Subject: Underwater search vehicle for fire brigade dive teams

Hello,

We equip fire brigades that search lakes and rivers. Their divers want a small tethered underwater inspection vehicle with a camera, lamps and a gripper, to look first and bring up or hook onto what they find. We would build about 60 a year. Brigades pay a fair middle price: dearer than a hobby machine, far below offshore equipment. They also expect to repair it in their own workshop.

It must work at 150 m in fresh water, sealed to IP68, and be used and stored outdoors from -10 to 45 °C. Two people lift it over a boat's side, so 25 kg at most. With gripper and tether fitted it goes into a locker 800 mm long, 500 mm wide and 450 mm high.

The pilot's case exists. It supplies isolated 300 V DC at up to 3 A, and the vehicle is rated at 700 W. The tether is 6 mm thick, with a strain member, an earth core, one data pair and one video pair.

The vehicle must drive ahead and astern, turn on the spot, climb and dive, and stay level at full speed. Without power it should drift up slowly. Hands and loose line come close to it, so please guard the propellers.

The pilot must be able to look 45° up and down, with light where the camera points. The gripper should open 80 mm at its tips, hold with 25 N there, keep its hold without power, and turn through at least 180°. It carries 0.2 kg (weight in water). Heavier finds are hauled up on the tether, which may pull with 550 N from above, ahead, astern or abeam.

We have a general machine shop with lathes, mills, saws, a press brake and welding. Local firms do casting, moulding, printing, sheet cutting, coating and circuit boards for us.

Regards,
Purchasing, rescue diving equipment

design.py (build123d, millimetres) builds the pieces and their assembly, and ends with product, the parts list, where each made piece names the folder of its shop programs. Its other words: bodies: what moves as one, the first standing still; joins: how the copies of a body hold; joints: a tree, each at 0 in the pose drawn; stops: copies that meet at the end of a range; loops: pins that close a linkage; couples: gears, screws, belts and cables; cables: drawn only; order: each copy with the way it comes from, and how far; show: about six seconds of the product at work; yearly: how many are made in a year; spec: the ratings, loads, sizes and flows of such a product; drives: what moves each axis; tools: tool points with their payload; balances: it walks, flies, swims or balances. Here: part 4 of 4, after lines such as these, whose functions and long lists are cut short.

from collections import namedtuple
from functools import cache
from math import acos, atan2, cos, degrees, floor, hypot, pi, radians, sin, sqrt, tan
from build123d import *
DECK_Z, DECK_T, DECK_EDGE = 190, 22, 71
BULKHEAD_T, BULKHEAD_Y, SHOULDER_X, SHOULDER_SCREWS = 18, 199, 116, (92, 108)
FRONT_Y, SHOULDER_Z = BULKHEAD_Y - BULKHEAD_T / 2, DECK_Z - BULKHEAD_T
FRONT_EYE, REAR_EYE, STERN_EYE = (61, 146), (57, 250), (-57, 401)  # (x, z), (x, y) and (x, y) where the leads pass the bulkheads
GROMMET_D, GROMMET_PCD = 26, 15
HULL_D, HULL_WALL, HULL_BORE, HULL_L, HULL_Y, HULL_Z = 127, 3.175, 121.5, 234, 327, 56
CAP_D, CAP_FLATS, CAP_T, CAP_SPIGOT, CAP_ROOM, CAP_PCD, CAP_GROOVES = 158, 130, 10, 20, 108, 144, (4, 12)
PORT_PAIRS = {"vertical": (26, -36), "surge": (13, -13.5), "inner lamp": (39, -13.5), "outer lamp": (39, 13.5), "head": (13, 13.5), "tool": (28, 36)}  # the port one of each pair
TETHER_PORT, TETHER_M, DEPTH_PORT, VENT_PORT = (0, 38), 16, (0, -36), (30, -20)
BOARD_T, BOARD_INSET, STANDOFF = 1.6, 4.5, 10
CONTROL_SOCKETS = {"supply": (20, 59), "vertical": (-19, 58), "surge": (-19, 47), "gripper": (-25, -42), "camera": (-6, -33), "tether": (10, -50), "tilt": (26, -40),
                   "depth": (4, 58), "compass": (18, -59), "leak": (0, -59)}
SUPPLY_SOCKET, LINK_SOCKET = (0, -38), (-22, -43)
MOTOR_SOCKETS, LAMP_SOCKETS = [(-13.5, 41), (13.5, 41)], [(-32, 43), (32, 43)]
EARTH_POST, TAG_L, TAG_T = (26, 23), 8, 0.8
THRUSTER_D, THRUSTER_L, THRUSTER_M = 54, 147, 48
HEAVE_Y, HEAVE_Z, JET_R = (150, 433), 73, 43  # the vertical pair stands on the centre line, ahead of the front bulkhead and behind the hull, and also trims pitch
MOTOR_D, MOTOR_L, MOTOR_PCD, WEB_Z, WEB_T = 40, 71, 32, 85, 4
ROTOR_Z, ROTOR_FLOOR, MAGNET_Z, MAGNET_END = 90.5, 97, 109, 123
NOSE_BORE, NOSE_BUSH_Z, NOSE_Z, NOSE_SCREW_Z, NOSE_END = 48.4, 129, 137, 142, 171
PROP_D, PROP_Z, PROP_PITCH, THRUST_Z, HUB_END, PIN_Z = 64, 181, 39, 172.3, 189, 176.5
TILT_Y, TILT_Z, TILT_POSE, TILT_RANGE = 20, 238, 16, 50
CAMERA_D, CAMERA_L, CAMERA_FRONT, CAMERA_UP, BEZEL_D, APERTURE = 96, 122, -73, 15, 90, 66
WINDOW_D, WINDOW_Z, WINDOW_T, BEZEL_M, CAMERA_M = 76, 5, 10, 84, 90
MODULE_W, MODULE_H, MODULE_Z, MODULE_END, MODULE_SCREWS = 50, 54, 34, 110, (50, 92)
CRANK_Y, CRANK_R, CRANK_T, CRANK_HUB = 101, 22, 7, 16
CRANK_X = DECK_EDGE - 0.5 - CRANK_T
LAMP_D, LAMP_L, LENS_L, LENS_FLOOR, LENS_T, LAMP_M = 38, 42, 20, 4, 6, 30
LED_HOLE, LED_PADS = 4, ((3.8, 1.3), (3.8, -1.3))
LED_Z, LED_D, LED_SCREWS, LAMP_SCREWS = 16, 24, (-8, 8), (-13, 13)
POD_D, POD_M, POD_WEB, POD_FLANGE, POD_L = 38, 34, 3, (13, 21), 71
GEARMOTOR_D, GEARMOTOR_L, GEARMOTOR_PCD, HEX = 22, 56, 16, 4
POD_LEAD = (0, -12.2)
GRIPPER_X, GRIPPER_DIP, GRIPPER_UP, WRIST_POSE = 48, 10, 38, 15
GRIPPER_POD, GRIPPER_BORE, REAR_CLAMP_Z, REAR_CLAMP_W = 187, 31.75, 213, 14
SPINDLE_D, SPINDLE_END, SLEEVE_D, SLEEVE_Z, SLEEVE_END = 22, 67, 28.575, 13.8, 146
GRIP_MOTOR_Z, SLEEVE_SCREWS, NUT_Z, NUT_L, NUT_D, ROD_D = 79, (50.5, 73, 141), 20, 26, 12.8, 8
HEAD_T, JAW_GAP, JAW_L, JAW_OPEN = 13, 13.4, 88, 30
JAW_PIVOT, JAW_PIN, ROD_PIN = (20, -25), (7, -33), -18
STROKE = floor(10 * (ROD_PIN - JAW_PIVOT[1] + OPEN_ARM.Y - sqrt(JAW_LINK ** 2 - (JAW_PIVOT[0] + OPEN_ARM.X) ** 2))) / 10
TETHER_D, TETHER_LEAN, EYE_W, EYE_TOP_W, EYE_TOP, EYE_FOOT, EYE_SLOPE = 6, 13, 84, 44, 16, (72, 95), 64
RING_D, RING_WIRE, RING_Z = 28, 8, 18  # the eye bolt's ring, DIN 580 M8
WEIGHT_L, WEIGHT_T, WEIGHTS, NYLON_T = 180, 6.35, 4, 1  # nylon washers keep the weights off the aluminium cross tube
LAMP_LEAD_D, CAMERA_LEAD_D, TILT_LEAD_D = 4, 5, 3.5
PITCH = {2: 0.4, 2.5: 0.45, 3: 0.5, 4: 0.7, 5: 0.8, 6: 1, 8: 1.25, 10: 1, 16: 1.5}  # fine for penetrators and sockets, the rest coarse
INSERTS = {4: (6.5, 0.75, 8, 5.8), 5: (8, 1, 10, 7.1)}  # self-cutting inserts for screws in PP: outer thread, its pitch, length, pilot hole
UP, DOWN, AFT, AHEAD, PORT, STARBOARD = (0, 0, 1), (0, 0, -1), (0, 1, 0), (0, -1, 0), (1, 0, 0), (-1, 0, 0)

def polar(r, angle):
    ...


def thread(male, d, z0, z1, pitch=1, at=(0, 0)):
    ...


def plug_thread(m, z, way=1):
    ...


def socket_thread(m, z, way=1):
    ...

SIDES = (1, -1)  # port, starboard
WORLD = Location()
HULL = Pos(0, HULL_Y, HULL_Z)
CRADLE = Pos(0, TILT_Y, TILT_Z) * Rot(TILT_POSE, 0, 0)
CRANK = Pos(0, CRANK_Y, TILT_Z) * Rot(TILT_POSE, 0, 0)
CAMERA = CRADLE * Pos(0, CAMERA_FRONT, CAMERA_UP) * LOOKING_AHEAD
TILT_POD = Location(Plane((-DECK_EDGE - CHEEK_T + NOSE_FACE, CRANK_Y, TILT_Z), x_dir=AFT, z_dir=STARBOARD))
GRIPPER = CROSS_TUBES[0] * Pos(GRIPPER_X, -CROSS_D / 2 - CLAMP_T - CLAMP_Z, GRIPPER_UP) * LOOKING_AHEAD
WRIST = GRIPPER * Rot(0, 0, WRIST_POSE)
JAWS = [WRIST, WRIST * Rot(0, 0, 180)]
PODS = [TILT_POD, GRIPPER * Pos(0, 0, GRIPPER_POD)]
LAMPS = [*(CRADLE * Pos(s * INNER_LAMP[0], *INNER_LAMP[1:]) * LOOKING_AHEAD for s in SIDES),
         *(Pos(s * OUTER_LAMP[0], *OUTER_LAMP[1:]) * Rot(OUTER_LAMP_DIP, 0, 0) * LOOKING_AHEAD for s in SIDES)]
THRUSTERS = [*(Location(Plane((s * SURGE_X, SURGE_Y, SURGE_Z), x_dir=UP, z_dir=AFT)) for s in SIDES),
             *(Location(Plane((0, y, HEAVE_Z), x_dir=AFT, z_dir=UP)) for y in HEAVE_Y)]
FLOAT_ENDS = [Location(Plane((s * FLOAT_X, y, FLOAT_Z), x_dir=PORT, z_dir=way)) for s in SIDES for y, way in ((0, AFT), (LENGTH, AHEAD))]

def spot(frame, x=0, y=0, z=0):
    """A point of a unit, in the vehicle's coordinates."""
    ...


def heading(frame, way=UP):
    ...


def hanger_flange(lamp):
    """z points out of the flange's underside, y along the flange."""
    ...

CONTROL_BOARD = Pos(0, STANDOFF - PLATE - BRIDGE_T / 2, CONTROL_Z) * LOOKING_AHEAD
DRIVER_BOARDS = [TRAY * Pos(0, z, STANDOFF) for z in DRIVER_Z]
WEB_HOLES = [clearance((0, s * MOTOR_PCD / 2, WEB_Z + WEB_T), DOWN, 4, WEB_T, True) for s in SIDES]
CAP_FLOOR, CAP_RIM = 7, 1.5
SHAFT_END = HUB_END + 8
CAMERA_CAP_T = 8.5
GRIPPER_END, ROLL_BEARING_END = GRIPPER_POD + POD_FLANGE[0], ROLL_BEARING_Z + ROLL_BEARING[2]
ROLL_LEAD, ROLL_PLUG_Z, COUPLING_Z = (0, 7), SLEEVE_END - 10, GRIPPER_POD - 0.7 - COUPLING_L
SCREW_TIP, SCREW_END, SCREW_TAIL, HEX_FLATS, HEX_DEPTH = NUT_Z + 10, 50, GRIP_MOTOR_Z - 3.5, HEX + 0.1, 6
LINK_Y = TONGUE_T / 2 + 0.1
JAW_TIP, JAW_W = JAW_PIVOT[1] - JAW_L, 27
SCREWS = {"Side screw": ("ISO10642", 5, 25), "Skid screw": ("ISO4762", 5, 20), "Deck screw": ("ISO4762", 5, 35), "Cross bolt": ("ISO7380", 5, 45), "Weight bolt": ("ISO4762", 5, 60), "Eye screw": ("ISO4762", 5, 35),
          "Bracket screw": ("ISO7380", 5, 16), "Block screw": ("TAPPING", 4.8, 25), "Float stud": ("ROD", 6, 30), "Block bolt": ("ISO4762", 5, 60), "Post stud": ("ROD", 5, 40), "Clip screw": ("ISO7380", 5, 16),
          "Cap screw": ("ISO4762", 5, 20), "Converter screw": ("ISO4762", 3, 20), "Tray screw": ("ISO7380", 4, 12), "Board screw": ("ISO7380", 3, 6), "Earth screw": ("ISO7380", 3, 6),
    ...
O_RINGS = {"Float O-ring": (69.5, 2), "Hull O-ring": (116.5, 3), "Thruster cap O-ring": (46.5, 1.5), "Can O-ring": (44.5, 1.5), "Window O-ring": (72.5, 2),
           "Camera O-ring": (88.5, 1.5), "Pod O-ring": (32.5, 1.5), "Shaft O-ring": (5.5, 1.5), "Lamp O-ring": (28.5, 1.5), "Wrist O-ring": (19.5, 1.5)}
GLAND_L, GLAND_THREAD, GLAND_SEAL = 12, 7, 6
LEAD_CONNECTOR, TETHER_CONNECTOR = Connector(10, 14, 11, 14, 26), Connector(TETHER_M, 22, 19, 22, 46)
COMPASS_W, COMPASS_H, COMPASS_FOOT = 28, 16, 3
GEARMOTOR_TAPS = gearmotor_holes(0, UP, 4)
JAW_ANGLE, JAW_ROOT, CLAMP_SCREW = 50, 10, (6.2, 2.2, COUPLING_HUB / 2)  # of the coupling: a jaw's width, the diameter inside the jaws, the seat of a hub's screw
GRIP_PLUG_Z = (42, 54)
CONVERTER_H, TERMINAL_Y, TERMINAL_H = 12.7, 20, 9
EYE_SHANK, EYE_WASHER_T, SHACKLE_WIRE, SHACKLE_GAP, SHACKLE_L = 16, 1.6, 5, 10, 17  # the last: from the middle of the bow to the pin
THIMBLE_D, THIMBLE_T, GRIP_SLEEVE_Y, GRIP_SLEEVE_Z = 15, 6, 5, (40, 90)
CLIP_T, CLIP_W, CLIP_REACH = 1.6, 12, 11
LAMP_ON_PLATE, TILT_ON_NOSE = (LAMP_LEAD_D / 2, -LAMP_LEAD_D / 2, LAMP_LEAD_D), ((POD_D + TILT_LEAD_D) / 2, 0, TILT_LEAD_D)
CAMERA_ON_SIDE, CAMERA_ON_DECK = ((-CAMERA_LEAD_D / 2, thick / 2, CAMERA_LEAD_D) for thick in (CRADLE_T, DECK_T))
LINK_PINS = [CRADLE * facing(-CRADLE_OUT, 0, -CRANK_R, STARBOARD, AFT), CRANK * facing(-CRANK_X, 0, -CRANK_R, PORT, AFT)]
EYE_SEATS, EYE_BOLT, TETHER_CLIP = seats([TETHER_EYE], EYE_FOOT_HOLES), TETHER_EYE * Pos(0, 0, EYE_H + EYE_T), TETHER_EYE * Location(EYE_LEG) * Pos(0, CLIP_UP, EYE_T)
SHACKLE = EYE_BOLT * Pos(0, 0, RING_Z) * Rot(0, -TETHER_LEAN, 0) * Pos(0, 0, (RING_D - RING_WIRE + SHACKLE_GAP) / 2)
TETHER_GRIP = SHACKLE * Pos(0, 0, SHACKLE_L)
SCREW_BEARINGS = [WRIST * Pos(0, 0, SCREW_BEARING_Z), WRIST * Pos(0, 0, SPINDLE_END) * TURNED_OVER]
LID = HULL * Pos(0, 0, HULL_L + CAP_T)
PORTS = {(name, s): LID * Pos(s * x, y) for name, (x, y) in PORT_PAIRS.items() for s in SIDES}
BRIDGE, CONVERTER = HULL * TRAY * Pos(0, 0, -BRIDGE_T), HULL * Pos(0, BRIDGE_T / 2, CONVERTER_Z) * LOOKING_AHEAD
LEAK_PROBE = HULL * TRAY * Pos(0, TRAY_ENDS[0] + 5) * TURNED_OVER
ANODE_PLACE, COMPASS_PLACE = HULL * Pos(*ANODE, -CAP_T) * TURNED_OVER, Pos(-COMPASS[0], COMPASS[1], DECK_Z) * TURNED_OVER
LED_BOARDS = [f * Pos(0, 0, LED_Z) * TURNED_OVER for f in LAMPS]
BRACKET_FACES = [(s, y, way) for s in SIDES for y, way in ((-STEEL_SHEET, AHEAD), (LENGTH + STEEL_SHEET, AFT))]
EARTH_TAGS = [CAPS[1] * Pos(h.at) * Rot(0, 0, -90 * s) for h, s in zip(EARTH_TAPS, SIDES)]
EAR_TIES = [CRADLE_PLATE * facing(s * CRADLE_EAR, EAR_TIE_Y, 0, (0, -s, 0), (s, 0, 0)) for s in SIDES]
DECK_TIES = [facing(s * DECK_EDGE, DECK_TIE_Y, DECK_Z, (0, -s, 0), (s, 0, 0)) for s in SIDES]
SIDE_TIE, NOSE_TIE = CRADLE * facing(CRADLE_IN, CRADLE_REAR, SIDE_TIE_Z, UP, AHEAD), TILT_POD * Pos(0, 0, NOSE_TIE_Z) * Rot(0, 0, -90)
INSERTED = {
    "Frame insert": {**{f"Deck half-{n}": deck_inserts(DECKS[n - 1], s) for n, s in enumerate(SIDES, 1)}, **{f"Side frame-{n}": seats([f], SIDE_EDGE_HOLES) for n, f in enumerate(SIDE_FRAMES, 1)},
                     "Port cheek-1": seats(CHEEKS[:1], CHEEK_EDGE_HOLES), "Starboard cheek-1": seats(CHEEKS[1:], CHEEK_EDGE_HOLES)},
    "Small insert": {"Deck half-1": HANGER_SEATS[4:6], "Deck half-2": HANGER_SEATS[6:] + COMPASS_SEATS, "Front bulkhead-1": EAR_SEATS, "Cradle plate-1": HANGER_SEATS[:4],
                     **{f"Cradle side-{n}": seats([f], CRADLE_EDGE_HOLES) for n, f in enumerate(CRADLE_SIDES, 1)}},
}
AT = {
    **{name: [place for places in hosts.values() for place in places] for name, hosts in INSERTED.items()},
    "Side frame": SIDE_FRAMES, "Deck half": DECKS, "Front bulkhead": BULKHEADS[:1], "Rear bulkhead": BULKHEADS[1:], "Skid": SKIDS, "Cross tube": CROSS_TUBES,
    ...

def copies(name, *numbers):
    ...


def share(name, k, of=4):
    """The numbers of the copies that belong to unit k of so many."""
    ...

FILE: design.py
def put(name, numbers=(), way=UP, travel=None):
    """Steps for copies of one piece, each coming from that way in its own coordinates."""
    steps = {}
    for k in numbers or range(1, len(AT[name]) + 1):
        steps.setdefault(tuple(round(v, 6) for v in heading(AT[name][k - 1], way)), []).append(f"{name}-{k}")
    travel = travel or (SCREWS[name][2] + 2 if name in SCREWS else 20)
    return [{"put": names, "from": way, "travel": travel} for way, names in steps.items()]


def fit(names, frame, way, travel):
    return [{"put": names if isinstance(names, list) else [names], "from": heading(frame, way), "travel": travel}]


def group(name, first, *steps):
    return [{"group": name, "steps": [{"put": [first]}, *(step for some in steps for step in some)]}]


def rings(name, numbers, way, travel=20):
    return [step for k in numbers for step in put(name, [k], way, travel)]


def inserts(host):
    """The steps that screw a piece's inserts in."""
    steps = []
    for name, hosts in INSERTED.items():
        owners = [owner for owner, places in hosts.items() for _ in places]
        steps += put(name, [k for k, owner in enumerate(owners, 1) if owner == host], travel=12) if host in hosts else []
    return steps


def thruster_steps(k):
    t, n = THRUSTERS[k], k + 1
    propeller = ("Right propeller-1", "Left propeller-1", "Left propeller-2", "Right propeller-2")[k]
    return [*group(f"thruster cap {n}", f"Thruster cap-{n}", put("Thruster cap O-ring", [n]), put("Penetrator", [n])),
            *group(f"can {n}", f"Coupling can-{n}", put("Can O-ring", [n])),
            *group(f"wet rotor {n}", f"Propeller shaft-{n}", put("Wet magnet", [n], DOWN)),
            *group(f"nose {n}", f"Thruster nose-{n}", put("Plain bush", [2 * n - 1, 2 * n]), fit(f"@wet rotor {n}", t, DOWN, 70), put("Thrust washer", [n], travel=30), put("Drive pin", [n])),
            *group(f"thruster {n}", f"Thruster housing-{n}", fit([f"Thruster motor-{n}", f"Thruster motor shaft-{n}"], t, DOWN, 110), put("Motor screw, thread lock", share("Motor screw, thread lock", k), travel=60),
                   put("Drive rotor", [n], travel=50), put("Rotor nut, thread lock", [n], travel=45), put("Dry magnet", [n], travel=35), fit(f"@can {n}", t, UP, 40), fit(f"@nose {n}", t, UP, 35),
                   put("Nozzle", [n], travel=70), put("Nozzle screw", share("Nozzle screw", k)), fit(propeller, t, UP, 35), put("Nut washer", [n]), put("Propeller nut", [n]),
                   put("Propeller guard", [n]), put("Guard screw", share("Guard screw", k)), fit(f"@thruster cap {n}", t, DOWN, 20))]


def lamp_steps(k):
    n = k + 1
    return group(f"lamp {n}", f"Lamp body-{n}", put("Penetrator", [4 + n]), put("LED board", [n]), put("LED screw", share("LED screw", k), travel=20), put("Lamp O-ring", [n], DOWN), put("Lamp lens", [n], DOWN))


def lamp_fitting(k):
    hanger = ("Inner", "Outer")[k // 2] + f" lamp hanger-{k % 2 + 1}"
    return [*fit(hanger, hanger_flange(k), UP, 20), *put("Hanger screw", share("Hanger screw", k)), *fit(f"@lamp {k + 1}", LAMPS[k], DOWN, 25), *put("Lamp screw", share("Lamp screw", k))]


def pod_steps(k, *hub):
    """hub: the steps that put the driven piece on the gearmotor's shaft."""
    n = k + 1
    return [*group(f"motor can {n}", f"Motor can-{n}", put("Penetrator", [8 + n])),
            *group(f"pod {n}", f"Motor bulkhead-{n}", put("Pod O-ring", [2 * n - 1], DOWN), put("Pod O-ring", [2 * n]), fit([f"Servo gearmotor-{n}", f"Servo gearmotor shaft-{n}"], PODS[k], UP, 40),
                   put("Servo screw, thread lock", share("Servo screw, thread lock", k, 2)), *hub)]


def jaw_steps(k):
    n = k + 1
    return [*put("Jaw pivot", [n]), *put("Jaw pin", [2 * n - 1]), *put("Jaw plate", [2 * n]), *put("Jaw core", [n], DOWN), *put("Jaw pin", [2 * n]), *put("Jaw plate", [2 * n - 1], DOWN),
            *put("Jaw screw", share("Jaw screw", k, 2)), *put("Jaw nut", share("Jaw nut", k, 2))]


def opened(name, numbers=()):
    return [{"put": [copy], "in_place": "opened"} for copy in copies(name, *numbers)]


TIED_TO = {"Lamp cable tie-1": "Cradle plate-1", "Lamp cable tie-2": "Cradle plate-1", "Camera cable tie-1": "Cradle side-1", "Tilt cable tie-1": "Tilt nose-1",
           "Port cable tie-1": "Deck half-1", "Starboard cable tie-1": "Deck half-2"}
# A unit's lead is passed through its slack gland and joined to the motor or board in the open. The cap or can then spins home round the lead, and the gland is tightened last.
# The wrist's bulkhead takes the hand round with it by its coupling, so the flat cables aren't wound up either.
ORDER = [
    *(step for k in range(4) for step in (*thruster_steps(k), *lamp_steps(k))),
    *group("tilt spindle", "Tilt shaft-1", rings("Shaft O-ring", [2, 1], DOWN)),
    *pod_steps(0, fit("@tilt spindle", TILT_POD, DOWN, 15), put("Hub set screw, thread lock")), *pod_steps(1, put("Motor coupling hub"), put("Coupling screw", [2])),
    *(step for name in ("Deck half", "Side frame", "Cradle side") for n in (1, 2) for step in group(f"{name.lower()} {n}", f"{name}-{n}", inserts(f"{name}-{n}"))),
    *(step for n in range(1, 5) for step in group(f"post {n}", f"Lower post-{n}", put("Post stud", [n]))),
    *group("bottom end", "Bottom cap-1", rings("Hull O-ring", [1, 2], UP), put("Vent plug"), put("Anode"), put("Anode screw")),
    *group("tray", "Board tray-1", put("Standoff", way=DOWN), put("Earth contact"), put("Earth screw", [3, 4, 5]), put("Leak probe")),
    *group("top end", "Top cap-1", rings("Hull O-ring", [3, 4], UP), put("Tether socket"), put("Depth sensor"), put("Lead socket"), put("Earth tag", travel=25), put("Earth screw", [1, 2], travel=25),
           put("Heat bridge", way=AHEAD, travel=25), put("Bridge screw"), put("Converter"), put("Converter screw"), fit("@tray", WORLD, AHEAD, 25), put("Tray screw"),
           put("Control board"), put("Driver board"), put("Board screw", range(1, 15))),
    *group("camera back", "Camera cap-1", put("Camera O-ring", way=DOWN), put("Penetrator", [11]), put("Camera sled", way=DOWN), put("Board screw", [15, 16]), put("Camera module", way=DOWN, travel=80), put("Board screw", [17, 18])),
    *group("window", "Camera window-1", put("Window O-ring")),
    *group("camera", "Camera housing-1", fit("@window", CAMERA, DOWN, 20), put("Camera bezel", way=DOWN, travel=25), fit("@camera back", CAMERA, UP, 110)),
    *group("tilt drive", "Tilt nose-1", put("Crank bush"), fit("@pod 1", TILT_POD, UP, 55), fit("@motor can 1", TILT_POD, UP, 50)),
    *group("drive cheek", "Starboard cheek-1", inserts("Starboard cheek-1"), put("Tilt pivot", [2], DOWN), put("Pivot screw, thread lock", [2]), fit("@tilt drive", TILT_POD, UP, 25),
           put("Nose screw, thread lock"), put("Tilt crank"), put("Crank set screw, thread lock")),
    *group("idle cheek", "Port cheek-1", inserts("Port cheek-1"), put("Tilt pivot", [1], DOWN), put("Pivot screw, thread lock", [1])),
    *group("tilt head", "Cradle plate-1", inserts("Cradle plate-1"), fit("@cradle side 1", CRADLE, UP, 20), fit("@cradle side 2", CRADLE, UP, 20), put("Cradle washer"), put("Cradle screw"), put("Plain bush", [9, 10]),
           lamp_fitting(0), lamp_fitting(1), put("Tilt link", way=DOWN), put("Link sleeve"), put("Link bolt"), put("Link nut"),
           fit("@drive cheek", WORLD, STARBOARD, 25), put("Link bush", travel=12), put("Link screw, thread lock"), fit("@idle cheek", WORLD, PORT, 25), fit("@camera", CRADLE, UP, 70), opened("Camera band")),
    *group("collar", "Gripper collar-1", put("Pod O-ring", [5])),
    *group("rod", "Push rod-1", rings("Shaft O-ring", [3, 4], UP, 30)),
    *group("screw", "Lead screw-1", *(fit([f"Bearing shaft washer-{n}", f"Bearing housing washer-{n}"], place, DOWN, 35) for n, place in enumerate(SCREW_BEARINGS, 1))),
    *group("grip motor", "Grip motor mount-1", fit(["Grip gearmotor-1", "Grip gearmotor shaft-1"], WRIST, UP, 20), put("Gearmotor screw, thread lock", travel=20)),
    *group("hand", "Wrist-1", rings("Wrist O-ring", [1, 2], UP, 75), fit("@collar", WRIST, UP, 80), put("Grip nut", travel=55), put("Nut key", way=AFT), fit("@rod", WRIST, DOWN, 65), fit("@screw", WRIST, UP, 45),
           fit("@grip motor", WRIST, UP, 15), put("Roll sleeve", travel=130), put("Roll plug"), put("Sleeve screw, thread lock"), put("Wrist coupling hub"), put("Coupling screw", [1]), put("Coupling spider"),
           put("Jaw link", way=DOWN), put("Rod pin"), put("Rod pin clip", way=STARBOARD), jaw_steps(0), jaw_steps(1)),
    *group("gripper", "Gripper tube-1", fit("@hand", GRIPPER, DOWN, 185), fit(["Roll bearing inner ring-1", "Roll bearing outer ring-1"], GRIPPER, UP, 60), put("Thrust ring", travel=50),
           fit("@pod 2", GRIPPER, UP, 40), put("Grip plug", way=AHEAD), fit("@motor can 2", GRIPPER, UP, 50)),
    *(step for n in (1, 2) for step in group(f"cross member {n}", f"Cross tube-{n}", put("Cross plug", [2 * n - 1, 2 * n], DOWN, 30))),
    *(step for n in range(1, 5) for step in group(f"float plug {n}", f"Float plug-{n}", put("Float O-ring", [n]))),
    *(step for n in (1, 2) for step in group(f"float {n}", f"Float tube-{n}", *(fit(f"@float plug {k}", FLOAT_ENDS[k - 1], DOWN, 20) for k in (2 * n - 1, 2 * n)))),
    *group("anchor", "Tether eye-1", put("Eye bolt"), put("Eye bolt washer"), put("Eye bolt nut"), put("Tether clip"), put("Clip screw"), put("Eye nut", [5], travel=10),
           [{"put": ["Shackle-1"], "turn": {"at": spot(SHACKLE), "axis": heading(SHACKLE, PORT), "angle": 90}, "path": [heading(SHACKLE, (0, 0, -1.7)), heading(SHACKLE, (0, 35, 0))]}]),
    {"put": ["Front bulkhead-1"]}, *inserts("Front bulkhead-1"), *put("Rear clamp", way=AHEAD), *put("Clamp screw"), *put("Short saddle", way=STARBOARD), *put("Saddle bolt", [1, 2], travel=50),
    *put("Deck washer", [17, 18]), *put("Saddle nut", [1, 2]),
    *fit("@deck half 1", WORLD, UP, 25), *fit("@deck half 2", WORLD, UP, 25), *put("Rear bulkhead", way=DOWN), *put("Deck washer", range(1, 9)), *put("Deck screw", range(1, 9)),
    *put("Stern saddle", way=DOWN), *put("Saddle bolt", [3, 4]), *put("Deck washer", [19, 20]), *put("Saddle nut", [3, 4]),
    *(step for n in range(1, 5) for step in (*fit(f"@post {n}", WORLD, DOWN, 35), *put("Upper post", [n]))),
    *fit("@bottom end", HULL, DOWN, 30), *put("Cap screw", range(1, 5)), *put("Hull tube", travel=240), *fit("@top end", HULL, UP, 240), *put("Cap screw", range(5, 9)),
    *fit("@thruster 3", WORLD, UP, 160), *fit("@thruster 4", WORLD, UP, 260), *opened("Thruster band", range(5, 9)),
    *fit("@anchor", WORLD, UP, 110), *put("Eye screw"), *put("Deck washer", range(13, 17)), *put("Eye nut", range(1, 5)),
    *fit("@tilt head", WORLD, UP, 160), *put("Deck washer", range(9, 13)), *put("Deck screw", range(9, 13)), *({"put": [tie], "in_place": "tied"} for tie in TIED_TO),
    *put("Compass"), *put("Compass screw"), *put("Thruster saddle", way=STARBOARD), *put("Saddle screw", travel=65), *lamp_fitting(2), *lamp_fitting(3),
    *put("Low block", travel=70), *put("Block washer", range(13, 17), travel=70), *put("Deck screw", range(13, 17), travel=70),
    *fit(["@thruster 1"], WORLD, (0.3, 0, -1), 90), *fit(["@thruster 2"], WORLD, (-0.3, 0, -1), 90), *opened("Thruster band", range(1, 5)),
    *fit("@side frame 1", WORLD, PORT, 20), *put("Side screw", range(1, 7)), *fit("@cross member 1", WORLD, STARBOARD, 20), *fit("@cross member 2", WORLD, STARBOARD, 20), *put("Side screw", [7, 8]),
    *fit("@side frame 2", WORLD, STARBOARD, 20), *put("Side screw", range(9, 17)),
    *put("Front clamp", way=DOWN), *put("Collar lock", way=DOWN), *put("Crush sleeve", travel=25), *put("Weight washer"), *rings("Trim weight", range(1, WEIGHTS + 1), UP), *put("Cross bolt"), *put("Weight bolt"),
    *put("Nut washer", range(5, 9)), *put("Cross nut"), *fit("@gripper", GRIPPER, DOWN, 285), *put("Lock screw"), *put("Pinch screw"), *put("Pinch nut", travel=6),
    *put("Skid", way=AHEAD, travel=30), *put("Skid screw", travel=30),
    *put("Front block", travel=65), *put("Port mid block", travel=65), *put("Starboard mid block", travel=65), *put("Rear block", travel=65), *put("Block washer", range(1, 13)), *put("Block bolt"),
    *(step for n, (_, _, way) in enumerate(BRACKET_FACES, 1) for step in fit(f"Float bracket-{n}", WORLD, way, 20)), *put("Bracket screw"), *put("Block screw"),
    *fit("@float 1", WORLD, UP, 90), *fit("@float 2", WORLD, UP, 90), *put("Float stud"), *put("Float dome", travel=25),
    *put("Grommet"), *put("Lead plug"), *put("Tether grip"), *put("Shackle pin", travel=25), *put("Tether plug"),
]

YELLOW, BLACK, GREY, ANODISED = "#f4d410 plastic", "#141416 plastic", "#3a3a40 plastic", "#17171a anodised"
ALUMINIUM, STAINLESS, ACETAL = "aluminium 6061-T6", "stainless steel 316", "acetal (POM)"
MADE = {
    ("PP", YELLOW): ("Side frame", "Port cheek", "Starboard cheek", "Cradle plate", "Cradle side"),
    ("PP", BLACK): ("Deck half", "Front bulkhead", "Rear bulkhead", "Skid", "Front clamp"),
    ("PP", "#26262a plastic"): ("Float dome",),
    ("foam", GREY): ("Front block", "Port mid block", "Starboard mid block", "Rear block"),
    ("foam", BLACK): ("Low block",),
    (ACETAL, YELLOW): ("Float plug", "Gripper collar"),
    (ACETAL, BLACK): ("Thruster nose", "Camera bezel", "Gripper tube", "Jaw core", "Crush sleeve"),
    ("PPS-GF40", "#4a3826 plastic"): ("Coupling can",),
    ("PA12", BLACK): ("Right propeller", "Left propeller", "Nozzle", "Propeller guard", "Thruster saddle", "Short saddle", "Stern saddle", "Rear clamp"),
    ("acrylic", "clear"): ("Camera window", "Lamp lens"),
    (ALUMINIUM, "#f4d410 paint"): ("Float tube",),
    (ALUMINIUM, ANODISED): ("Hull tube", "Bottom cap", "Top cap", "Upper post", "Lower post", "Thruster housing", "Thruster cap", "Camera housing", "Camera cap", "Motor bulkhead", "Motor can",
                            "Tilt nose", "Tilt crank", "Wrist", "Jaw plate", "Jaw link"),
    (ALUMINIUM, "aluminium"): ("Cross tube", "Cross plug", "Lamp body", "Roll sleeve", "Grip motor mount", "Roll plug", "Thrust ring", "Heat bridge"),
    ("aluminium 5052-H32", "aluminium"): ("Tether eye", "Board tray", "Camera sled", "Inner lamp hanger", "Outer lamp hanger"),
    ("aluminium 5052-H32", ANODISED): ("Collar lock",),
    (STAINLESS, "stainless steel"): ("Float bracket", "Trim weight", "Propeller shaft", "Tilt pivot", "Tilt shaft", "Tilt link",
                                     "Lead screw", "Nut key", "Push rod", "Rod pin", "Jaw pivot", "Jaw pin"),
    ("free-cutting steel 11SMnPb30", "zinc steel"): ("Drive rotor",),
    ("phosphor bronze", "bronze"): ("Link bush", "Link sleeve", "Grip nut"),
    ("FR4", "green"): ("Control board", "Driver board"),
    ("FR4", "white"): ("LED board",),
}
THREADS = {
    "Thruster housing": [socket_thread(THRUSTER_M, 0)], "Thruster cap": [plug_thread(THRUSTER_M, 0), thread(False, 10, -CAP_FLOOR, 0)],
    "Propeller shaft": [thread(True, 5, SHAFT_END, HUB_END - 0.5, 0.8)],
    "Camera housing": [socket_thread(CAMERA_M, CAMERA_L, -1), thread(True, BEZEL_M, WINDOW_Z + 0.3, 17)], "Camera bezel": [thread(False, BEZEL_M, 18, WINDOW_Z + 4)],
    "Camera cap": [plug_thread(CAMERA_M, CAMERA_L, -1), thread(False, 10, CAMERA_L + CAMERA_CAP_T, CAMERA_L)],
    "Motor bulkhead": [plug_thread(POD_M, POD_FLANGE[0], -1), plug_thread(POD_M, POD_FLANGE[1])], "Motor can": [socket_thread(POD_M, POD_FLANGE[1]), thread(False, 10, POD_L, POD_L - CAP_FLOOR)],
    "Tilt nose": [socket_thread(POD_M, POD_FLANGE[0], -1)], "Lamp body": [plug_thread(LAMP_M, LENS_L, -1)], "Lamp lens": [socket_thread(LAMP_M, LENS_L, -1)],
    "Gripper tube": [socket_thread(POD_M, 0), socket_thread(POD_M, GRIPPER_END, -1)], "Gripper collar": [plug_thread(POD_M, 0)],
    "Lead screw": [thread(True, 6, SCREW_TIP, SCREW_END)], "Grip nut": [thread(False, 6, NUT_Z, NUT_Z + NUT_L)], "Push rod": [thread(True, 6, NUT_Z + 8, NUT_Z + 2)],
}


def unit(name, material, finish, grams, *threads, **more):
    return {"bought": name, "material": material, "finish": finish, "grams": grams, **({"threads": list(threads)} if threads else {}), **more}


def connector(name, size, rating, cable, socket_grams, plug_grams):
    return {f"{name} socket": unit(f"keyed underwater bulkhead socket M{size.m} x {PITCH[size.m]} with O-ring, {rating}", "aluminium", ANODISED, socket_grams,
                                   thread(True, size.m, 0, -GLAND_THREAD, PITCH[size.m]), thread(True, size.d, size.length, 5)),
            f"{name} plug": unit(f"keyed underwater plug with locking sleeve, moulded onto {cable}, {rating}", "polyurethane", BLACK, plug_grams, thread(False, size.d, 5.5, size.length))}


THRUSTER_MOTOR = "ironless brushed DC motor 24 V 150 W, 40 x 71, 0.177 N m and 6 A at 6900 rpm, with suppression capacitors"  # as maxon RE 40
SERVO_GEARMOTOR = "DC gear motor 24 V 6 W, 22 x 56, 270:1, 1.5 N m, shaft 6 with flat, with potentiometer"
GRIP_GEARMOTOR = "DC gear motor 24 V 10 W, 22 x 56, 53:1, 0.5 N m, hexagon shaft 4, with encoder"
MAGNETS = "magnetic coupling 0.45 N m: matched 8-pole NdFeB rings 38 x 32 and, potted, 26 x 18"
D_SHACKLE = "D shackle 5 mm with screw pin, A4, working load 2 kN"
JAW_COUPLING = "backlash-free jaw coupling 19 x 27, clamp hubs with D bores 6 and 8, spider 98 Shore A, 3 N m, peak 6 N m"
THRUST_BEARING = "thrust ball bearing F8-16M, 8 x 16 x 5, C 3.9 kN, C0 5 kN"
GEARMOTOR_THREADS = [thread(False, 2, 0, h.depth, PITCH[2], h.at[:2]) for h in GEARMOTOR_TAPS]
PORT_THREAD = thread(True, 10, 0, -GLAND_THREAD)
BOUGHT = {
    "Thruster motor": unit(THRUSTER_MOTOR, "steel", "zinc steel", 460, *(thread(False, 4, WEB_Z, WEB_Z - 8, PITCH[4], h.at[:2]) for h in WEB_HOLES)),
    "Thruster motor shaft": unit(THRUSTER_MOTOR, "steel", "steel", 20, thread(True, 5, ROTOR_FLOOR + 3.5, ROTOR_FLOOR - 0.5, PITCH[5])),
    "Servo gearmotor": unit(SERVO_GEARMOTOR, "steel", "steel", 95, *GEARMOTOR_THREADS), "Servo gearmotor shaft": unit(SERVO_GEARMOTOR, "stainless steel 303", "stainless steel", 3),
    "Grip gearmotor": unit(GRIP_GEARMOTOR, "steel", "steel", 90, *GEARMOTOR_THREADS), "Grip gearmotor shaft": unit(GRIP_GEARMOTOR, "stainless steel 303", "stainless steel", 3),
    "Dry magnet": unit(MAGNETS, "NdFeB", "nickel", 35), "Wet magnet": unit(MAGNETS, "NdFeB", "black plastic", 25),
    "Camera module": unit("colour zoom block camera 12 V 3 W", "plastic", "black plastic", 210, *({**thread(False, 3, 0, 0, PITCH[3]), "from": [0, -MODULE_H / 2, z], "to": [0, 6 - MODULE_H / 2, z]} for z in MODULE_SCREWS)),
    "Converter": unit("isolated half-brick DC converter 300 V to 24 V 33 A 800 W, with input fuse and terminal blocks", "aluminium", "black plastic", 130),
    "Earth tag": unit("ring terminal M3, tinned", "copper", "tin", 0.5),
    "Earth contact": unit("earthing contact spring 6 x 0.3, tinned", "phosphor bronze", "tin", 0.4, flexible=True),
    "Leak probe": unit("leak probe, two electrodes", "plastic", "blue plastic", 1),
    "Compass": unit("potted heading sensor with compass, gyros and accelerometers, I2C, 3.3 V, 300 m", "polyurethane", BLACK, 22),
    "Anode": unit("zinc button anode 36 x 10", "zinc", "zinc", 60), "Grommet": unit("split grommet for six leads, 26 x 18", "rubber EPDM", "black rubber", 8),
    "Grip plug": unit("keyed 6-pin wire-to-wire plug and socket, 1.25 pitch, 1 A", "plastic", "white plastic", 0.5),
    "Eye bolt": unit("collar eye bolt M8 x 16, ring to DIN 580, A4, working load 1.4 kN along and 0.7 kN across", STAINLESS, "stainless steel", 50, thread(True, 8, 0, -EYE_SHANK, PITCH[8])),
    "Shackle": unit(D_SHACKLE, STAINLESS, "stainless steel", 12), "Shackle pin": unit(D_SHACKLE, STAINLESS, "stainless steel", 4),
    "Tether clip": unit("rubber-lined P-clip 6 x 12, DIN 3016, A4", STAINLESS, "stainless steel", 4),
    **{f"{where} cable tie": unit("cable tie 200 x 3.6, weatherproof, 180 N", "nylon PA66", BLACK, 0.5, flexible=True) for where in ("Lamp", "Camera", "Tilt", "Port", "Starboard")},
    **{f"{side} coupling hub": unit(JAW_COUPLING, "aluminium", "aluminium", 7, {**thread(False, 2.5, 0, 0, PITCH[2.5]), "from": [x, -0.5, z], "to": [x, -7, z]}) for side in ("Wrist", "Motor") for x, _, z in [CLAMP_SCREW]},

    "Coupling spider": unit(JAW_COUPLING, "TPU", "red plastic", 1),
    "Bearing shaft washer": unit(THRUST_BEARING, "bearing steel 100Cr6", "steel", 2.6), "Bearing housing washer": unit(THRUST_BEARING, "bearing steel 100Cr6", "steel", 1.4),
    "Tether grip": unit("stainless wire mesh cable grip with solid thimble, for 6 mm tether, 2 kN", STAINLESS, "stainless steel", 16),
    "Penetrator": unit("compression cable gland M10 x 1 with O-ring, 300 m", "aluminium", "aluminium", 7, PORT_THREAD), "Vent plug": unit("vacuum test vent plug M10 x 1 with O-ring", "aluminium", "aluminium", 6, PORT_THREAD),
    **connector("Lead", LEAD_CONNECTOR, "60 V, 2 pins of 10 A or up to 9 of 2 A", "its lead", 7, 5), **connector("Tether", TETHER_CONNECTOR, "600 V 5 A, 7 pins, power and signals on each side of the earth pin", "the supply tether", 26, 20),
    **{name: unit(f"self-cutting threaded insert M{m} x {length} with locking thread, A4", STAINLESS, "stainless steel", grams, thread(True, d, -length, 0, -pitch), thread(False, m, 0, -length, PITCH[m]))
       for name, m, grams in (("Frame insert", 5, 2), ("Small insert", 4, 1.1)) for d, pitch, length, _ in [INSERTS[m]]},
    "Depth sensor": unit("depth sensor 30 bar, I2C, 3.3 V, M10 x 1 with O-ring", "aluminium", "aluminium", 7, PORT_THREAD),
    "Plain bush": unit("flanged polymer plain bush 8 x 10 x 10 for use under water", "PEEK", "grey plastic", 0.6),
    "Crank bush": unit("flanged polymer plain bush 8 x 10 x 6 for use under water", "PEEK", "grey plastic", 0.4),
    "Thruster band": unit("worm-drive band clamp 50 to 70 x 9, A4", STAINLESS, "stainless steel", 12, flexible=True), "Camera band": unit("worm-drive band clamp 90 to 110 x 9, A4, black", STAINLESS, "blackened steel", 19, flexible=True),
    **{name: unit("large washer ISO 7093 M5, A4", STAINLESS, "stainless steel", 1.4) for name in ("Block washer", "Deck washer")},
    **{name: {"bought": size} for name, size in {"Standoff": f"STANDOFF M3x{STANDOFF}",
                                                 "Roll bearing inner ring": "BEARING 6804", "Roll bearing outer ring": "BEARING 6804", "Weight washer": "NYLON M5", "Rotor nut, thread lock": "ISO4035 M5"}.items()},
    **{name: {"bought": size, "material": STAINLESS, "finish": "stainless steel"} for name, size in {
        "Drive pin": "ISO2338 2x14", "Eye bolt nut": "ISO7040 M8", "Eye bolt washer": "ISO7089 M8", "Rod pin clip": "DIN6799 3.2", "Cross nut": "ISO7040 M5", "Propeller nut": "ISO7040 M5", "Pinch nut": "ISO10511 M4",
        "Link nut": "ISO10511 M4", "Eye nut": "ISO7040 M5", "Saddle nut": "ISO7040 M5", "Cradle washer": "ISO7089 M4", "Thrust washer": "ISO7089 M6", "Nut washer": "ISO7089 M5", "Jaw nut": "ISO10511 M3",
        **{name: f"{standard} {'' if standard == 'TAPPING' else 'M'}{m}x{length}" for name, (standard, m, length) in SCREWS.items()}}.items()},
    **{name: {"bought": f"ORING {bore}x{cord}", "material": "rubber NBR"} for name, (bore, cord) in O_RINGS.items()},
}
PROPELLERS = dict(zip(("port propeller", "starboard propeller", "fore vertical propeller", "aft vertical propeller"), ("Right propeller-1", "Left propeller-1", "Left propeller-2", "Right propeller-2")))
ROTOR_PIECES = ("Thruster motor shaft", "Drive rotor", "Rotor nut, thread lock", "Dry magnet", "Wet magnet", "Propeller shaft", "Thrust washer", "Drive pin", "Nut washer", "Propeller nut")
TILTS = [-TILT_RANGE - TILT_POSE, TILT_RANGE - TILT_POSE]
JAW_NAMES = ("starboard jaw", "port jaw")
GRIP_TORQUE = 0.3  # N m, set by the bridge's current limit: about 500 N in the push rod and 30 to 60 N at the jaws' tips


def hinge(name, on, moves, frame, axis=UP, **more):
    return {"name": name, "type": "hinge", "on": on, "moves": moves, "at": spot(frame), "axis": heading(frame, axis), **more}


# ---- Cables
# The tether runs on 200 m to the pilot's case. Each lead is cut to its length, is gripped in the bulkheads' grommets and stays inside the frame and under the floats' tops.
# The tilt head's leads are also tied, so that no bight between two holds is long enough to reach a propeller.
# Of each pair of leads: the angle of its hole in the grommets, the height at which it crosses the top cap, and its corners there, from the hull's axis
LEAD_WAYS = {"vertical": (120, 344), "surge": (180, 352), "inner lamp": (240, 352, (53, -56)), "outer lamp": (0, 352, (66, -11)), "head": (300, 352, (60, -18)), "tool": (60, 343, (60, 24))}


def on(body, frame, *points):
    return [(body, Vector(spot(frame, *p))) for p in points]


def lead(d, finish, *runs, bend=3.8):
    """A cable through the corners of its runs, each rounded to so many diameters."""
    corners = [corner for run in runs for corner in run]
    legs = [b - a for (_, a), (_, b) in zip(corners, corners[1:])]
    halves = [0, *(tan(radians(u.get_angle(v) / 2)) for u, v in zip(legs, legs[1:])), 0]
    room = [leg.length / (a + b + 1e-6) for leg, a, b in zip(legs, halves, halves[1:])]
    through = [(*corners[0], legs[0].normalized())]
    for k, (body, corner) in enumerate(corners[1:-1]):
        u, v, r = legs[k].normalized(), legs[k + 1].normalized(), min(bend * d, room[k], room[k + 1])
        back = r * halves[k + 1]
        middle = [(body, corner + (v - u).normalized() * (hypot(r, back) - r), (u + v).normalized())] if back > 0.3 * r else []
        for point in [(body, corner - u * back, u), *middle, (body, corner + v * back, v), *([(*corners[-1], v)] * (k == len(legs) - 2))]:
            if (point[1] - through[-1][1]).length > d / 2:
                through.append(point)
    if len(legs) == 1:
        through.append((*corners[-1], legs[0].normalized()))
    return {"d": d, "finish": finish, "through": [[body, tuple(round(c, 2) for c in at), tuple(round(c, 4) for c in way)] for body, at, way in through]}


def fixed(*points):
    return on("frame", WORLD, *points)


def inboard(*points):
    return on("frame", HULL, *points)


def gland(body, frame, z, way, clear):
    """Out of the seal of a penetrator that sits at z on a unit's axis, to a corner clear of its mouth."""
    return on(body, frame, (0, 0, z + way * GLAND_SEAL), (0, 0, z + way * (GLAND_L + clear)))


def through_tie(body, tie, place, *zs):
    """Straight through a cable tie, between corners at those distances from it."""
    return on(body, tie, *((*place[:2], z) for z in zs))


def to_port(name, s, z):
    """From that height up through the rear grommet, and over into a plug on the top cap."""
    angle, top, *corners = LEAD_WAYS[name]
    x, y, _ = Vector(REAR_EYE) + Vector(polar(GROMMET_PCD / 2, angle))
    plug_end = spot(PORTS[name, s], 0, 0, LEAD_CONNECTOR.end - 6)
    return fixed((s * x, y, z), (s * x, y, top), *((s * u, HULL_Y + v, top) for u, v in corners), (*plug_end[:2], top), plug_end)


def aft_to_port(name, s, y):
    """From that y aft through the front grommet, and on."""
    x, z, _ = Vector(FRONT_EYE) + Vector(polar(GROMMET_PCD / 2, -LEAD_WAYS[name][0]))
    return [*fixed((s * x, y, z), (s * x, BULKHEAD_Y + 14, z)), *to_port(name, s, z)]


def from_stern():
    """From under the aft thruster up through the stern grommet, and forward over the top cap to its plug."""
    x, y, _ = Vector(STERN_EYE) + Vector(polar(GROMMET_PCD / 2, 60))
    top, plug_end = LEAD_WAYS["vertical"][1], spot(PORTS["vertical", -1], 0, 0, LEAD_CONNECTOR.end - 6)
    return fixed((x, y + 16, HEAVE_Z - 38), (x, y, SHOULDER_Z - 20), (x, y, top - 10), (x, HULL_Y + 15, top - 10), (x, HULL_Y - 26, top), (*plug_end[:2], top), plug_end)


def from_port(x, y, clear):
    """From the back of a socket down into the hull."""
    return on("frame", LID, (x, y, -GLAND_THREAD), (x, y, -CAP_T - clear))


def from_pair(name, s, clear):
    return from_port(s * PORT_PAIRS[name][0], PORT_PAIRS[name][1], clear)


def round_tray(s, z):
    """Along the hull's wall, from the control board's side to the driver boards'."""
    return inboard((s * 36, 43, z), (s * 55, 14, z), (s * 55, -17, z), (s * 36, -43, z))


def into(board, socket, height):
    """Down through a keyed socket to its pads, from a corner that high over its board."""
    return on("frame", HULL * board, (*socket, BOARD_T + height), (*socket, BOARD_T))


def terminal(x, y, clear):
    return on("frame", CONVERTER, (x, y, CONVERTER_H + TERMINAL_H), (x, y, CONVERTER_H + TERMINAL_H + clear))


def thruster_leads(k, s):
    """The surge lead loops down in front of its thruster; the vertical one leaves under it."""
    t = THRUSTERS[k]
    if k < 2:
        way = [*fixed((s * 124, 47, 78), (s * 105, 98, 78)), *aft_to_port("surge", s, 140)]
        inner = [*from_pair("surge", s, 8), *inboard((s * 13.5, -40, 226)), *into(DRIVER_BOARDS[1], MOTOR_SOCKETS[s > 0], 22)]
    else:
        way = [*fixed((28, REAR_EYE[1] - 10, HEAVE_Z - 38)), *to_port("vertical", s, SHOULDER_Z - 8)] if s > 0 else from_stern()
        inner = [*from_pair("vertical", s, 50), *into(DRIVER_BOARDS[0], MOTOR_SOCKETS[s > 0], 20)]
    wires = [lead(1.6, colour, on("frame", t, (x, 0, -CAP_FLOOR - GLAND_SEAL), (x, 0, 2), (5 * x, 0, 10), (5 * x, 0, WEB_Z - MOTOR_L))) for x, colour in ((1.2, "red plastic"), (-1.2, "black plastic"))]
    return [lead(5.5, "grey rubber", gland("frame", t, -CAP_FLOOR, -1, 19), way), lead(3.5, "red plastic", inner), *wires]


def lamp_leads(k, s):
    """An inner lamp's lead is tied to the cradle plate and under the deck; the bight between takes up the tilt."""
    lamp, body = LAMPS[k], "camera" if k < 2 else "frame"
    if k < 2:
        way = [*through_tie(body, EAR_TIES[k], LAMP_ON_PLATE, s * 20, -s * 23), *fixed((s * 16, 92, 135)), *through_tie("frame", DECK_TIES[k], LAMP_ON_PLATE, s * 13, -s * 13),
               *aft_to_port("inner lamp", s, 160)]
        inner = [*from_pair("inner lamp", s, 12), *inboard((s * 33, -32, 222)), *into(DRIVER_BOARDS[1], LAMP_SOCKETS[s > 0], 14)]
    else:
        way = aft_to_port("outer lamp", s, 110)
        way = [*fixed((s * 80, 46, 136)), *way]
        inner = [*from_pair("outer lamp", s, 25), *round_tray(s, 185)[1:3], *inboard((s * 32, -34, 165)), *into(DRIVER_BOARDS[0], LAMP_SOCKETS[s > 0], 16)]
    wires = [lead(0.7, colour, on(body, LED_BOARDS[k], (-0.15 * x, y, LED_Z - LAMP_L - GLAND_SEAL), (-0.15 * x, y, BOARD_T + 3), (x, y, BOARD_T + 3), (x, y, BOARD_T)))
             for (x, y), colour in zip(LED_PADS, ("red plastic", "black plastic"))]
    return [lead(LAMP_LEAD_D, "black rubber", gland(body, lamp, LAMP_L, 1, 13), way), lead(2, "white plastic", inner), *wires]


def control_lead(name, s, socket, colour):
    """Down past the converter to the control board."""
    past = inboard((s * 19, 26, 216), (s * 19, 26, 120)) if name == "head" else []
    return lead(2.5, colour, from_pair(name, s, 5), past, into(CONTROL_BOARD, CONTROL_SOCKETS[socket], 24 if past else 34))


def pod_lead(pod):
    return lead(2, "blue plastic", on("frame", pod, (0, 0, POD_L + GLAND_SEAL), (0, 0, POD_WEB + GEARMOTOR_L)))


def ribbon(shift):
    """One of the two flat cables to the grip motor and its encoder, coiled loosely round the coupling for the wrist's roll."""
    start, end = ROLL_BEARING_END + 3 + shift, GRIPPER_POD - 3.5 + shift
    turns = [(*polar(12.5, 90 - 45 * k), start + 0.9 * (k - 1)) for k in range(1, 28)]
    return lead(0.8, "grey plastic", on("wrist", WRIST, (-shift, ROLL_LEAD[1], GRIP_MOTOR_Z + GEARMOTOR_L), (-shift, ROLL_LEAD[1], start)), on("frame", GRIPPER, *turns, (shift, POD_LEAD[1], end)),
                on("frame", PODS[1], (shift, POD_LEAD[1], GRIP_PLUG_Z[0])))


# Between its grip and the clip on the A-frame the tether lies in a bight that stays slack whichever way the shackle swings. From the clip it arches over to its plug.
TETHER_RISE, TETHER_BIGHT, TETHER_ARCH = ((0, 41, 571), (0, 106, 538), (0, 158, 504)), (-8, 142, 362), 382
CLIP_RUN = [(x, -CLIP_REACH, CLIP_T + TETHER_D / 2) for x in (75, -38)]
PLUG_BEND = POD_L - CAP_FLOOR - 2.5
CABLES = [
    lead(TETHER_D, "#e8dc50 rubber", fixed(*TETHER_RISE), on("tether grip", TETHER_GRIP, (0, GRIP_SLEEVE_Y, GRIP_SLEEVE_Z[1] + 14), (0, GRIP_SLEEVE_Y, GRIP_SLEEVE_Z[0] - 23)),
         fixed(TETHER_BIGHT), on("frame", TETHER_CLIP, *CLIP_RUN), fixed((-8, HULL_Y - 40, TETHER_ARCH), (0, HULL_Y + TETHER_PORT[1], TETHER_ARCH)), on("frame", LID, (*TETHER_PORT, TETHER_CONNECTOR.end - 6)), bend=6),
    lead(3, "orange plastic", from_port(4, TETHER_PORT[1], 8), terminal(-4, TERMINAL_Y, 10)[::-1]),
    lead(2.5, "blue plastic", from_port(-4, TETHER_PORT[1], 5), inboard((-8, 52, 205), (-8, 52, 120)), into(CONTROL_BOARD, CONTROL_SOCKETS["tether"], 28)),
    lead(1.6, "green plastic", from_port(0, TETHER_PORT[1] - 5, 8), on("frame", EARTH_TAGS[1], (0, TAG_L, 8), (0, TAG_L, TAG_T))),
    lead(1.6, "green plastic", terminal(14, -TERMINAL_Y, 9), on("frame", EARTH_TAGS[0], (0, TAG_L, 40), (0, TAG_L, TAG_T))),
    *(lead(4, "red plastic", terminal(x, -TERMINAL_Y, 18), round_tray(1, z), into(board, SUPPLY_SOCKET, 30)) for board, x, z in zip(DRIVER_BOARDS, (-3, -11), (75, 135))),
    lead(2.5, "red plastic", terminal(6, -TERMINAL_Y, 9), inboard((-27, 37, 148)), into(CONTROL_BOARD, CONTROL_SOCKETS["supply"], 17)),
    *(lead(2.5, "grey plastic", into(CONTROL_BOARD, CONTROL_SOCKETS[socket], high)[::-1], round_tray(-1, z)[1:], into(board, LINK_SOCKET, 28))
      for board, socket, high, z in zip(DRIVER_BOARDS, ("vertical", "surge"), (19, 14), (70, 119))),
    lead(2, "grey plastic", from_port(*DEPTH_PORT, 30), round_tray(-1, 140)[::-1], into(CONTROL_BOARD, CONTROL_SOCKETS["depth"], 38)),
    lead(1.5, "grey plastic", on("frame", LEAK_PROBE, (0, 0, 5), (0, 0, 21)), into(CONTROL_BOARD, CONTROL_SOCKETS["leak"], 12)),
    *(cable for k, s in enumerate(SIDES * 2) for cable in (*thruster_leads(k, s), *lamp_leads(k, s))),

    lead(CAMERA_LEAD_D, "black rubber", gland("camera", CAMERA, CAMERA_L + CAMERA_CAP_T, 1, 15), on("camera", CRADLE, (55, 80, CAMERA_UP)), through_tie("camera", SIDE_TIE, CAMERA_ON_SIDE, 22, -90),
         through_tie("frame", DECK_TIES[0], CAMERA_ON_DECK, 20, -24), aft_to_port("head", 1, 174)),
    control_lead("head", 1, "camera", "yellow plastic"),
    lead(3, "yellow plastic", on("camera", CAMERA, (0, 0, CAMERA_L + CAMERA_CAP_T + GLAND_SEAL), (0, 0, MODULE_END))),

    lead(TILT_LEAD_D, "black rubber", gland("frame", TILT_POD, POD_L, 1, 11), fixed((-192, CRANK_Y, 263)), through_tie("frame", NOSE_TIE, TILT_ON_NOSE, 8, -12), fixed((-67, 133, 259)),
         aft_to_port("head", -1, 174), bend=3.1),
    control_lead("head", -1, "tilt", "blue plastic"), pod_lead(PODS[0]),

    lead(5, "black rubber", gland("frame", PODS[1], POD_L, 1, 24), to_port("tool", 1, 140)),
    control_lead("tool", 1, "gripper", "blue plastic"), pod_lead(PODS[1]), *(ribbon(s * 0.5) for s in SIDES),
    lead(1.2, "grey plastic", on("frame", PODS[1], (*POD_LEAD, GRIP_PLUG_Z[1]), (*POD_LEAD, PLUG_BEND), (0, -1.7, PLUG_BEND), (0, -1.7, POD_L + GLAND_SEAL))),

    lead(3.5, "black rubber", on("frame", COMPASS_PLACE, (0, 0, COMPASS_H), (0, 0, COMPASS_H + 15)), to_port("tool", -1, DECK_Z - COMPASS_H - 15)),
    control_lead("tool", -1, "compass", "grey plastic"),
]

product = {
    "name": "Tethered underwater inspection ROV with gripper",
    "yearly": 60,
    "balances": True,
    "pieces": {**{name: {"folder": name.lower().replace(" ", "_"), "material": material, "finish": finish, **({"threads": THREADS[name]} if name in THREADS else {})}
                  for (material, finish), names in MADE.items() for name in names}, **BOUGHT},
    "bodies": {
        "frame": ["Front bulkhead-1"],
        **{body: [propeller, *(f"{name}-{n}" for name in ROTOR_PIECES)] for n, (body, propeller) in enumerate(PROPELLERS.items(), 1)},
        "camera": [*(c for name in ("Camera housing", "Camera bezel", "Camera window", "Camera cap", "Camera sled", "Camera module", "Window O-ring", "Camera O-ring", "Camera band", "Cradle plate", "Cradle side",
                                    "Cradle screw", "Cradle washer", "Inner lamp hanger", "Lamp cable tie", "Camera cable tie") for c in copies(name)),
                   *(c for name in ("Lamp body", "Lamp lens", "Lamp O-ring", "LED board", "LED screw", "Lamp screw", "Hanger screw") for c in copies(name, *share(name, 0, 2))),
                   *copies("Board screw", 15, 16, 17, 18), *copies("Penetrator", 5, 6, 11), *copies("Small insert", *share("Small insert", 1, 2)), *copies("Plain bush", 9, 10), "Link sleeve-1", "Link bolt-1", "Link nut-1"],
        "tilt crank": ["Tilt crank-1", "Tilt shaft-1", "Crank set screw, thread lock-1", "Servo gearmotor shaft-1", "Link bush-1", "Link screw, thread lock-1", *copies("Shaft O-ring", 1, 2), *copies("Hub set screw, thread lock")],
        "tilt link": ["Tilt link-1"], "shackle": ["Shackle-1", "Shackle pin-1"], "tether grip": ["Tether grip-1"],
        "wrist": [*(c for name in ("Wrist", "Roll sleeve", "Grip motor mount", "Roll plug", "Wrist O-ring", "Nut key", "Sleeve screw, thread lock", "Bearing housing washer", "Roll bearing inner ring", "Grip gearmotor",
                                   "Gearmotor screw, thread lock", "Wrist coupling hub", "Motor coupling hub", "Coupling spider", "Coupling screw") for c in copies(name)), "Servo gearmotor shaft-2"],
        "lead screw": ["Lead screw-1", *copies("Bearing shaft washer"), "Grip gearmotor shaft-1"],
        "push rod": ["Push rod-1", "Grip nut-1", "Rod pin-1", "Rod pin clip-1", *copies("Shaft O-ring", 3, 4)],
        **{jaw + " link": [f"Jaw link-{k + 1}"] for k, jaw in enumerate(JAW_NAMES)},
        **{jaw: [c for name in ("Jaw plate", "Jaw core", "Jaw pivot", "Jaw pin", "Jaw screw", "Jaw nut") for c in copies(name, *share(name, k, 2))] for k, jaw in enumerate(JAW_NAMES)},
    },
    "joins": [
        *([f"Cross plug-{n}", f"Cross tube-{(n + 1) // 2}", "glue"] for n in range(1, 5)), ["Leak probe-1", "Board tray-1", "glue"], ["Grip plug-1", "Servo gearmotor-2", "glue"],
        *([grommet, bulkhead, "press"] for grommet, bulkhead in zip(copies("Grommet"), ("Front bulkhead-1", "Rear bulkhead-1") * 2 + ("Rear bulkhead-1",))),
        ["Crank bush-1", "Tilt nose-1", "press"], ["Wrist coupling hub-1", "Roll plug-1", "clamp"], ["Motor coupling hub-1", "Servo gearmotor shaft-2", "clamp"],
        *([standoff, "Board tray-1", "press"] for standoff in copies("Standoff")),
        *(join for n, saddle in enumerate(copies("Thruster saddle") + copies("Short saddle") + copies("Stern saddle"), 1) for join in (
            [f"Dry magnet-{n}", f"Drive rotor-{n}", "glue"], [f"Wet magnet-{n}", f"Propeller shaft-{n}", "glue"],
            [f"Drive pin-{n}", f"Propeller shaft-{n}", "press"], *([f"Plain bush-{k}", f"Thruster nose-{n}", "press"] for k in (2 * n - 1, 2 * n)),
            *([f"Thruster band-{k}", other, "clamp"] for k in (2 * n - 1, 2 * n) for other in (f"Thruster housing-{n}", saddle)))),
        *([f"Plain bush-{8 + n}", f"Cradle side-{n}", "press"] for n in (1, 2)), ["Link sleeve-1", "Cradle side-2", "press"],
        *([band, other, "clamp"] for band in copies("Camera band") for other in ("Camera housing-1", "Cradle plate-1")),
        ["Rear clamp-1", "Motor can-2", "clamp"], *([tie, host, "tie"] for tie, host in TIED_TO.items()),
    ],
    "joints": [
        *(hinge(name, "frame", name, THRUSTERS[k] * Pos(0, 0, NOSE_SCREW_Z)) for k, name in enumerate(PROPELLERS)),
        hinge("tilt", "frame", "tilt crank", CRANK * Pos(-CRANK_X, 0, 0), PORT, range=TILTS),
        hinge("camera pivot", "frame", "camera", CRADLE, PORT, range=TILTS),
        hinge("tilt link", "tilt crank", "tilt link", LINK_PINS[1]),
        hinge("wrist roll", "frame", "wrist", GRIPPER, range=[-135 - WRIST_POSE, 135 - WRIST_POSE]),
        hinge("grip", "wrist", "lead screw", WRIST * Pos(0, 0, SPINDLE_END - 2.5), range=[0, round(360 * STROKE)]),
        {"name": "push rod", "type": "slide", "on": "wrist", "moves": "push rod", "at": spot(WRIST), "axis": heading(WRIST, DOWN), "range": [0, STROKE]},
        *(hinge(jaw + " link", "push rod", jaw + " link", frame * Pos(0, LINK_Y, ROD_PIN), AFT) for jaw, frame in zip(JAW_NAMES, JAWS)),
        *(hinge(jaw, "wrist", jaw, frame * Pos(JAW_PIVOT[0], 0, JAW_PIVOT[1]), AHEAD, range=[0, JAW_OPEN]) for jaw, frame in zip(JAW_NAMES, JAWS)),
        {**hinge("shackle", "frame", "shackle", SHACKLE, slack=True), "type": "ball"}, hinge("tether grip", "shackle", "tether grip", TETHER_GRIP, AFT, slack=True),  # both follow the tether
    ],
    "loops": [{"between": ["tilt link", "camera"], "at": spot(LINK_PINS[0], 0, 0, 2), "axis": PORT},
              *({"between": [jaw + " link", jaw], "at": spot(frame, JAW_PIN[0], LINK_Y, JAW_PIN[1]), "axis": heading(frame, AFT)} for jaw, frame in zip(JAW_NAMES, JAWS))],
    # Shut, the jaws stop on each other or on the work. Tilt and wrist roll end where the controller holds them, by their potentiometers.
    "stops": [{"joint": "push rod", "at": STROKE, "between": ["Grip nut-1", "Wrist-1"]}],
    "couples": [{"follows": "push rod", "drive": "grip", "ratio": PITCH[6] / 360, "between": ["Grip nut-1", "Lead screw-1"]}],
    # The grip's gearmotor could give 0.5 N m, which its linkage is spared.
    "drives": [*({"joint": name, "by": [f"Thruster motor-{n}", f"Thruster motor shaft-{n}"], "rated": 0.177, "peak": 0.22, "speed": 6900 * 6} for n, name in enumerate(PROPELLERS, 1)),
               {"joint": "tilt", "by": ["Servo gearmotor-1", "Servo gearmotor shaft-1"], "rated": 1.5, "peak": 2.2, "speed": 30},
               {"joint": "wrist roll", "by": ["Servo gearmotor-2", "Servo gearmotor shaft-2"], "rated": 1.5, "peak": 2.2, "speed": 70},
               {"joint": "grip", "by": ["Grip gearmotor-1", "Grip gearmotor shaft-1"], "rated": GRIP_TORQUE, "peak": 0.33, "speed": 820}],
    "tools": [{"on": "Jaw plate-1", "at": spot(WRIST, 1, JAW_GAP / 2, JAW_TIP + 10), "payload_kg": 0.2}],
    "order": ORDER,
    # Supply. 300 V DC, 3 A, isolated and fused at the surface, comes down the tether to the converter under the top cap, which gives 24 V, 33 A.
    # An earth core joins the top cap to the earth-fault monitor at the surface. The 24 V's negative is earthed there too, and three contact springs on the tray bond tube and bottom cap.
    # 24 V, 16 A to each driver board, fused at 20 A: two thruster bridges (6 A each, limited in hardware to 7.5 A, fused at 10 A), a brake chopper at 27 V (fused at 4 A, slow), and two 0.5 A lamp drivers (0.4 A each from 24 V).
    # The upper board has surge and the inner lamps. Four thrusters flat out, lamps and gearmotors take 27 A; the controller reads each thruster's current and the rail, stops a fouled one and holds the rail to 26.5 A.
    # It also dims the lamps whenever the depth sensor shows no dive, since they would overheat in air.
    # 24 V, 3 A fused to the control board: bridges for tilt and wrist roll (limited to 0.58 A) and grip (0.4 A); 12 V, 1 A for the camera; 3.3 V, 1 A for controller and depth sensor.
    # 5 V, 1 A feeds a short-proof 3.3 V outlet for each of gripper, tilt and compass. Their signals come in through resistors and clamps, or a buffer, so a crushed lead loses only its own unit.
    # Inputs: tilt and wrist potentiometers and the grip encoder by their motors' leads, depth and heading sensors on I2C, leak probe. Commands (RS-485) and video use two pairs of the tether.
    # The controller holds the vehicle level by the heading sensor's gyros, with the difference between the fore and aft vertical thrusters.
    # Full ahead lifts the nose with 4.6 N m at most; 283 apart, they meet that with 16 N each of their 38.
    # Stop: the switch on the pilot's case cuts the 300 V. If commands cease for half a second, the controller drops the bridges' enable line, which is pulled low.
    "cables": CABLES,
    "show": [{"move": {"port propeller": 1080, "starboard propeller": -1080, "tilt": -45}, "seconds": 1.3},
             {"light": True, "seconds": 0.3},
             {"move": {"fore vertical propeller": 1080, "aft vertical propeller": -1080, "tilt": 15, "grip": round(360 * STROKE)}, "seconds": 1.6},
             {"move": {"wrist roll": -112, "port propeller": 1800, "starboard propeller": -1800}, "seconds": 1.1},
             {"move": {"grip": 0}, "seconds": 1.1},
             {"move": {"wrist roll": 0, "tilt": 0, "fore vertical propeller": 0, "aft vertical propeller": 0}, "seconds": 1.2}],
    "spec": {"grams": 17000, "depth_m": 150, "volts": 300, "watts": 700, "ip": 68, "use": "underwater, outdoor", "celsius": [-10, 45],
             "work": [{"drive": "grip", "by": "motor", "out": "port jaw", "travel": JAW_OPEN - 1, "newtons": 25 * JAW_L, "rated": 1000 * GRIP_TORQUE}],
             "loads": [*({"on": f"Thruster nose-{k + 1}", "newtons": 50, "way": heading(t, DOWN)} for k, t in enumerate(THRUSTERS)), {"joint": "tilt", "newton_metres": 1.5},
                       *({"on": "Eye bolt-1", "newtons": 550, "way": way, "at": spot(EYE_BOLT, 0, 0, RING_Z + up)} for way, up in ((UP, RING_D / 2), (PORT, RING_D / 2), (AFT, 0), (AHEAD, 0)))]},
}
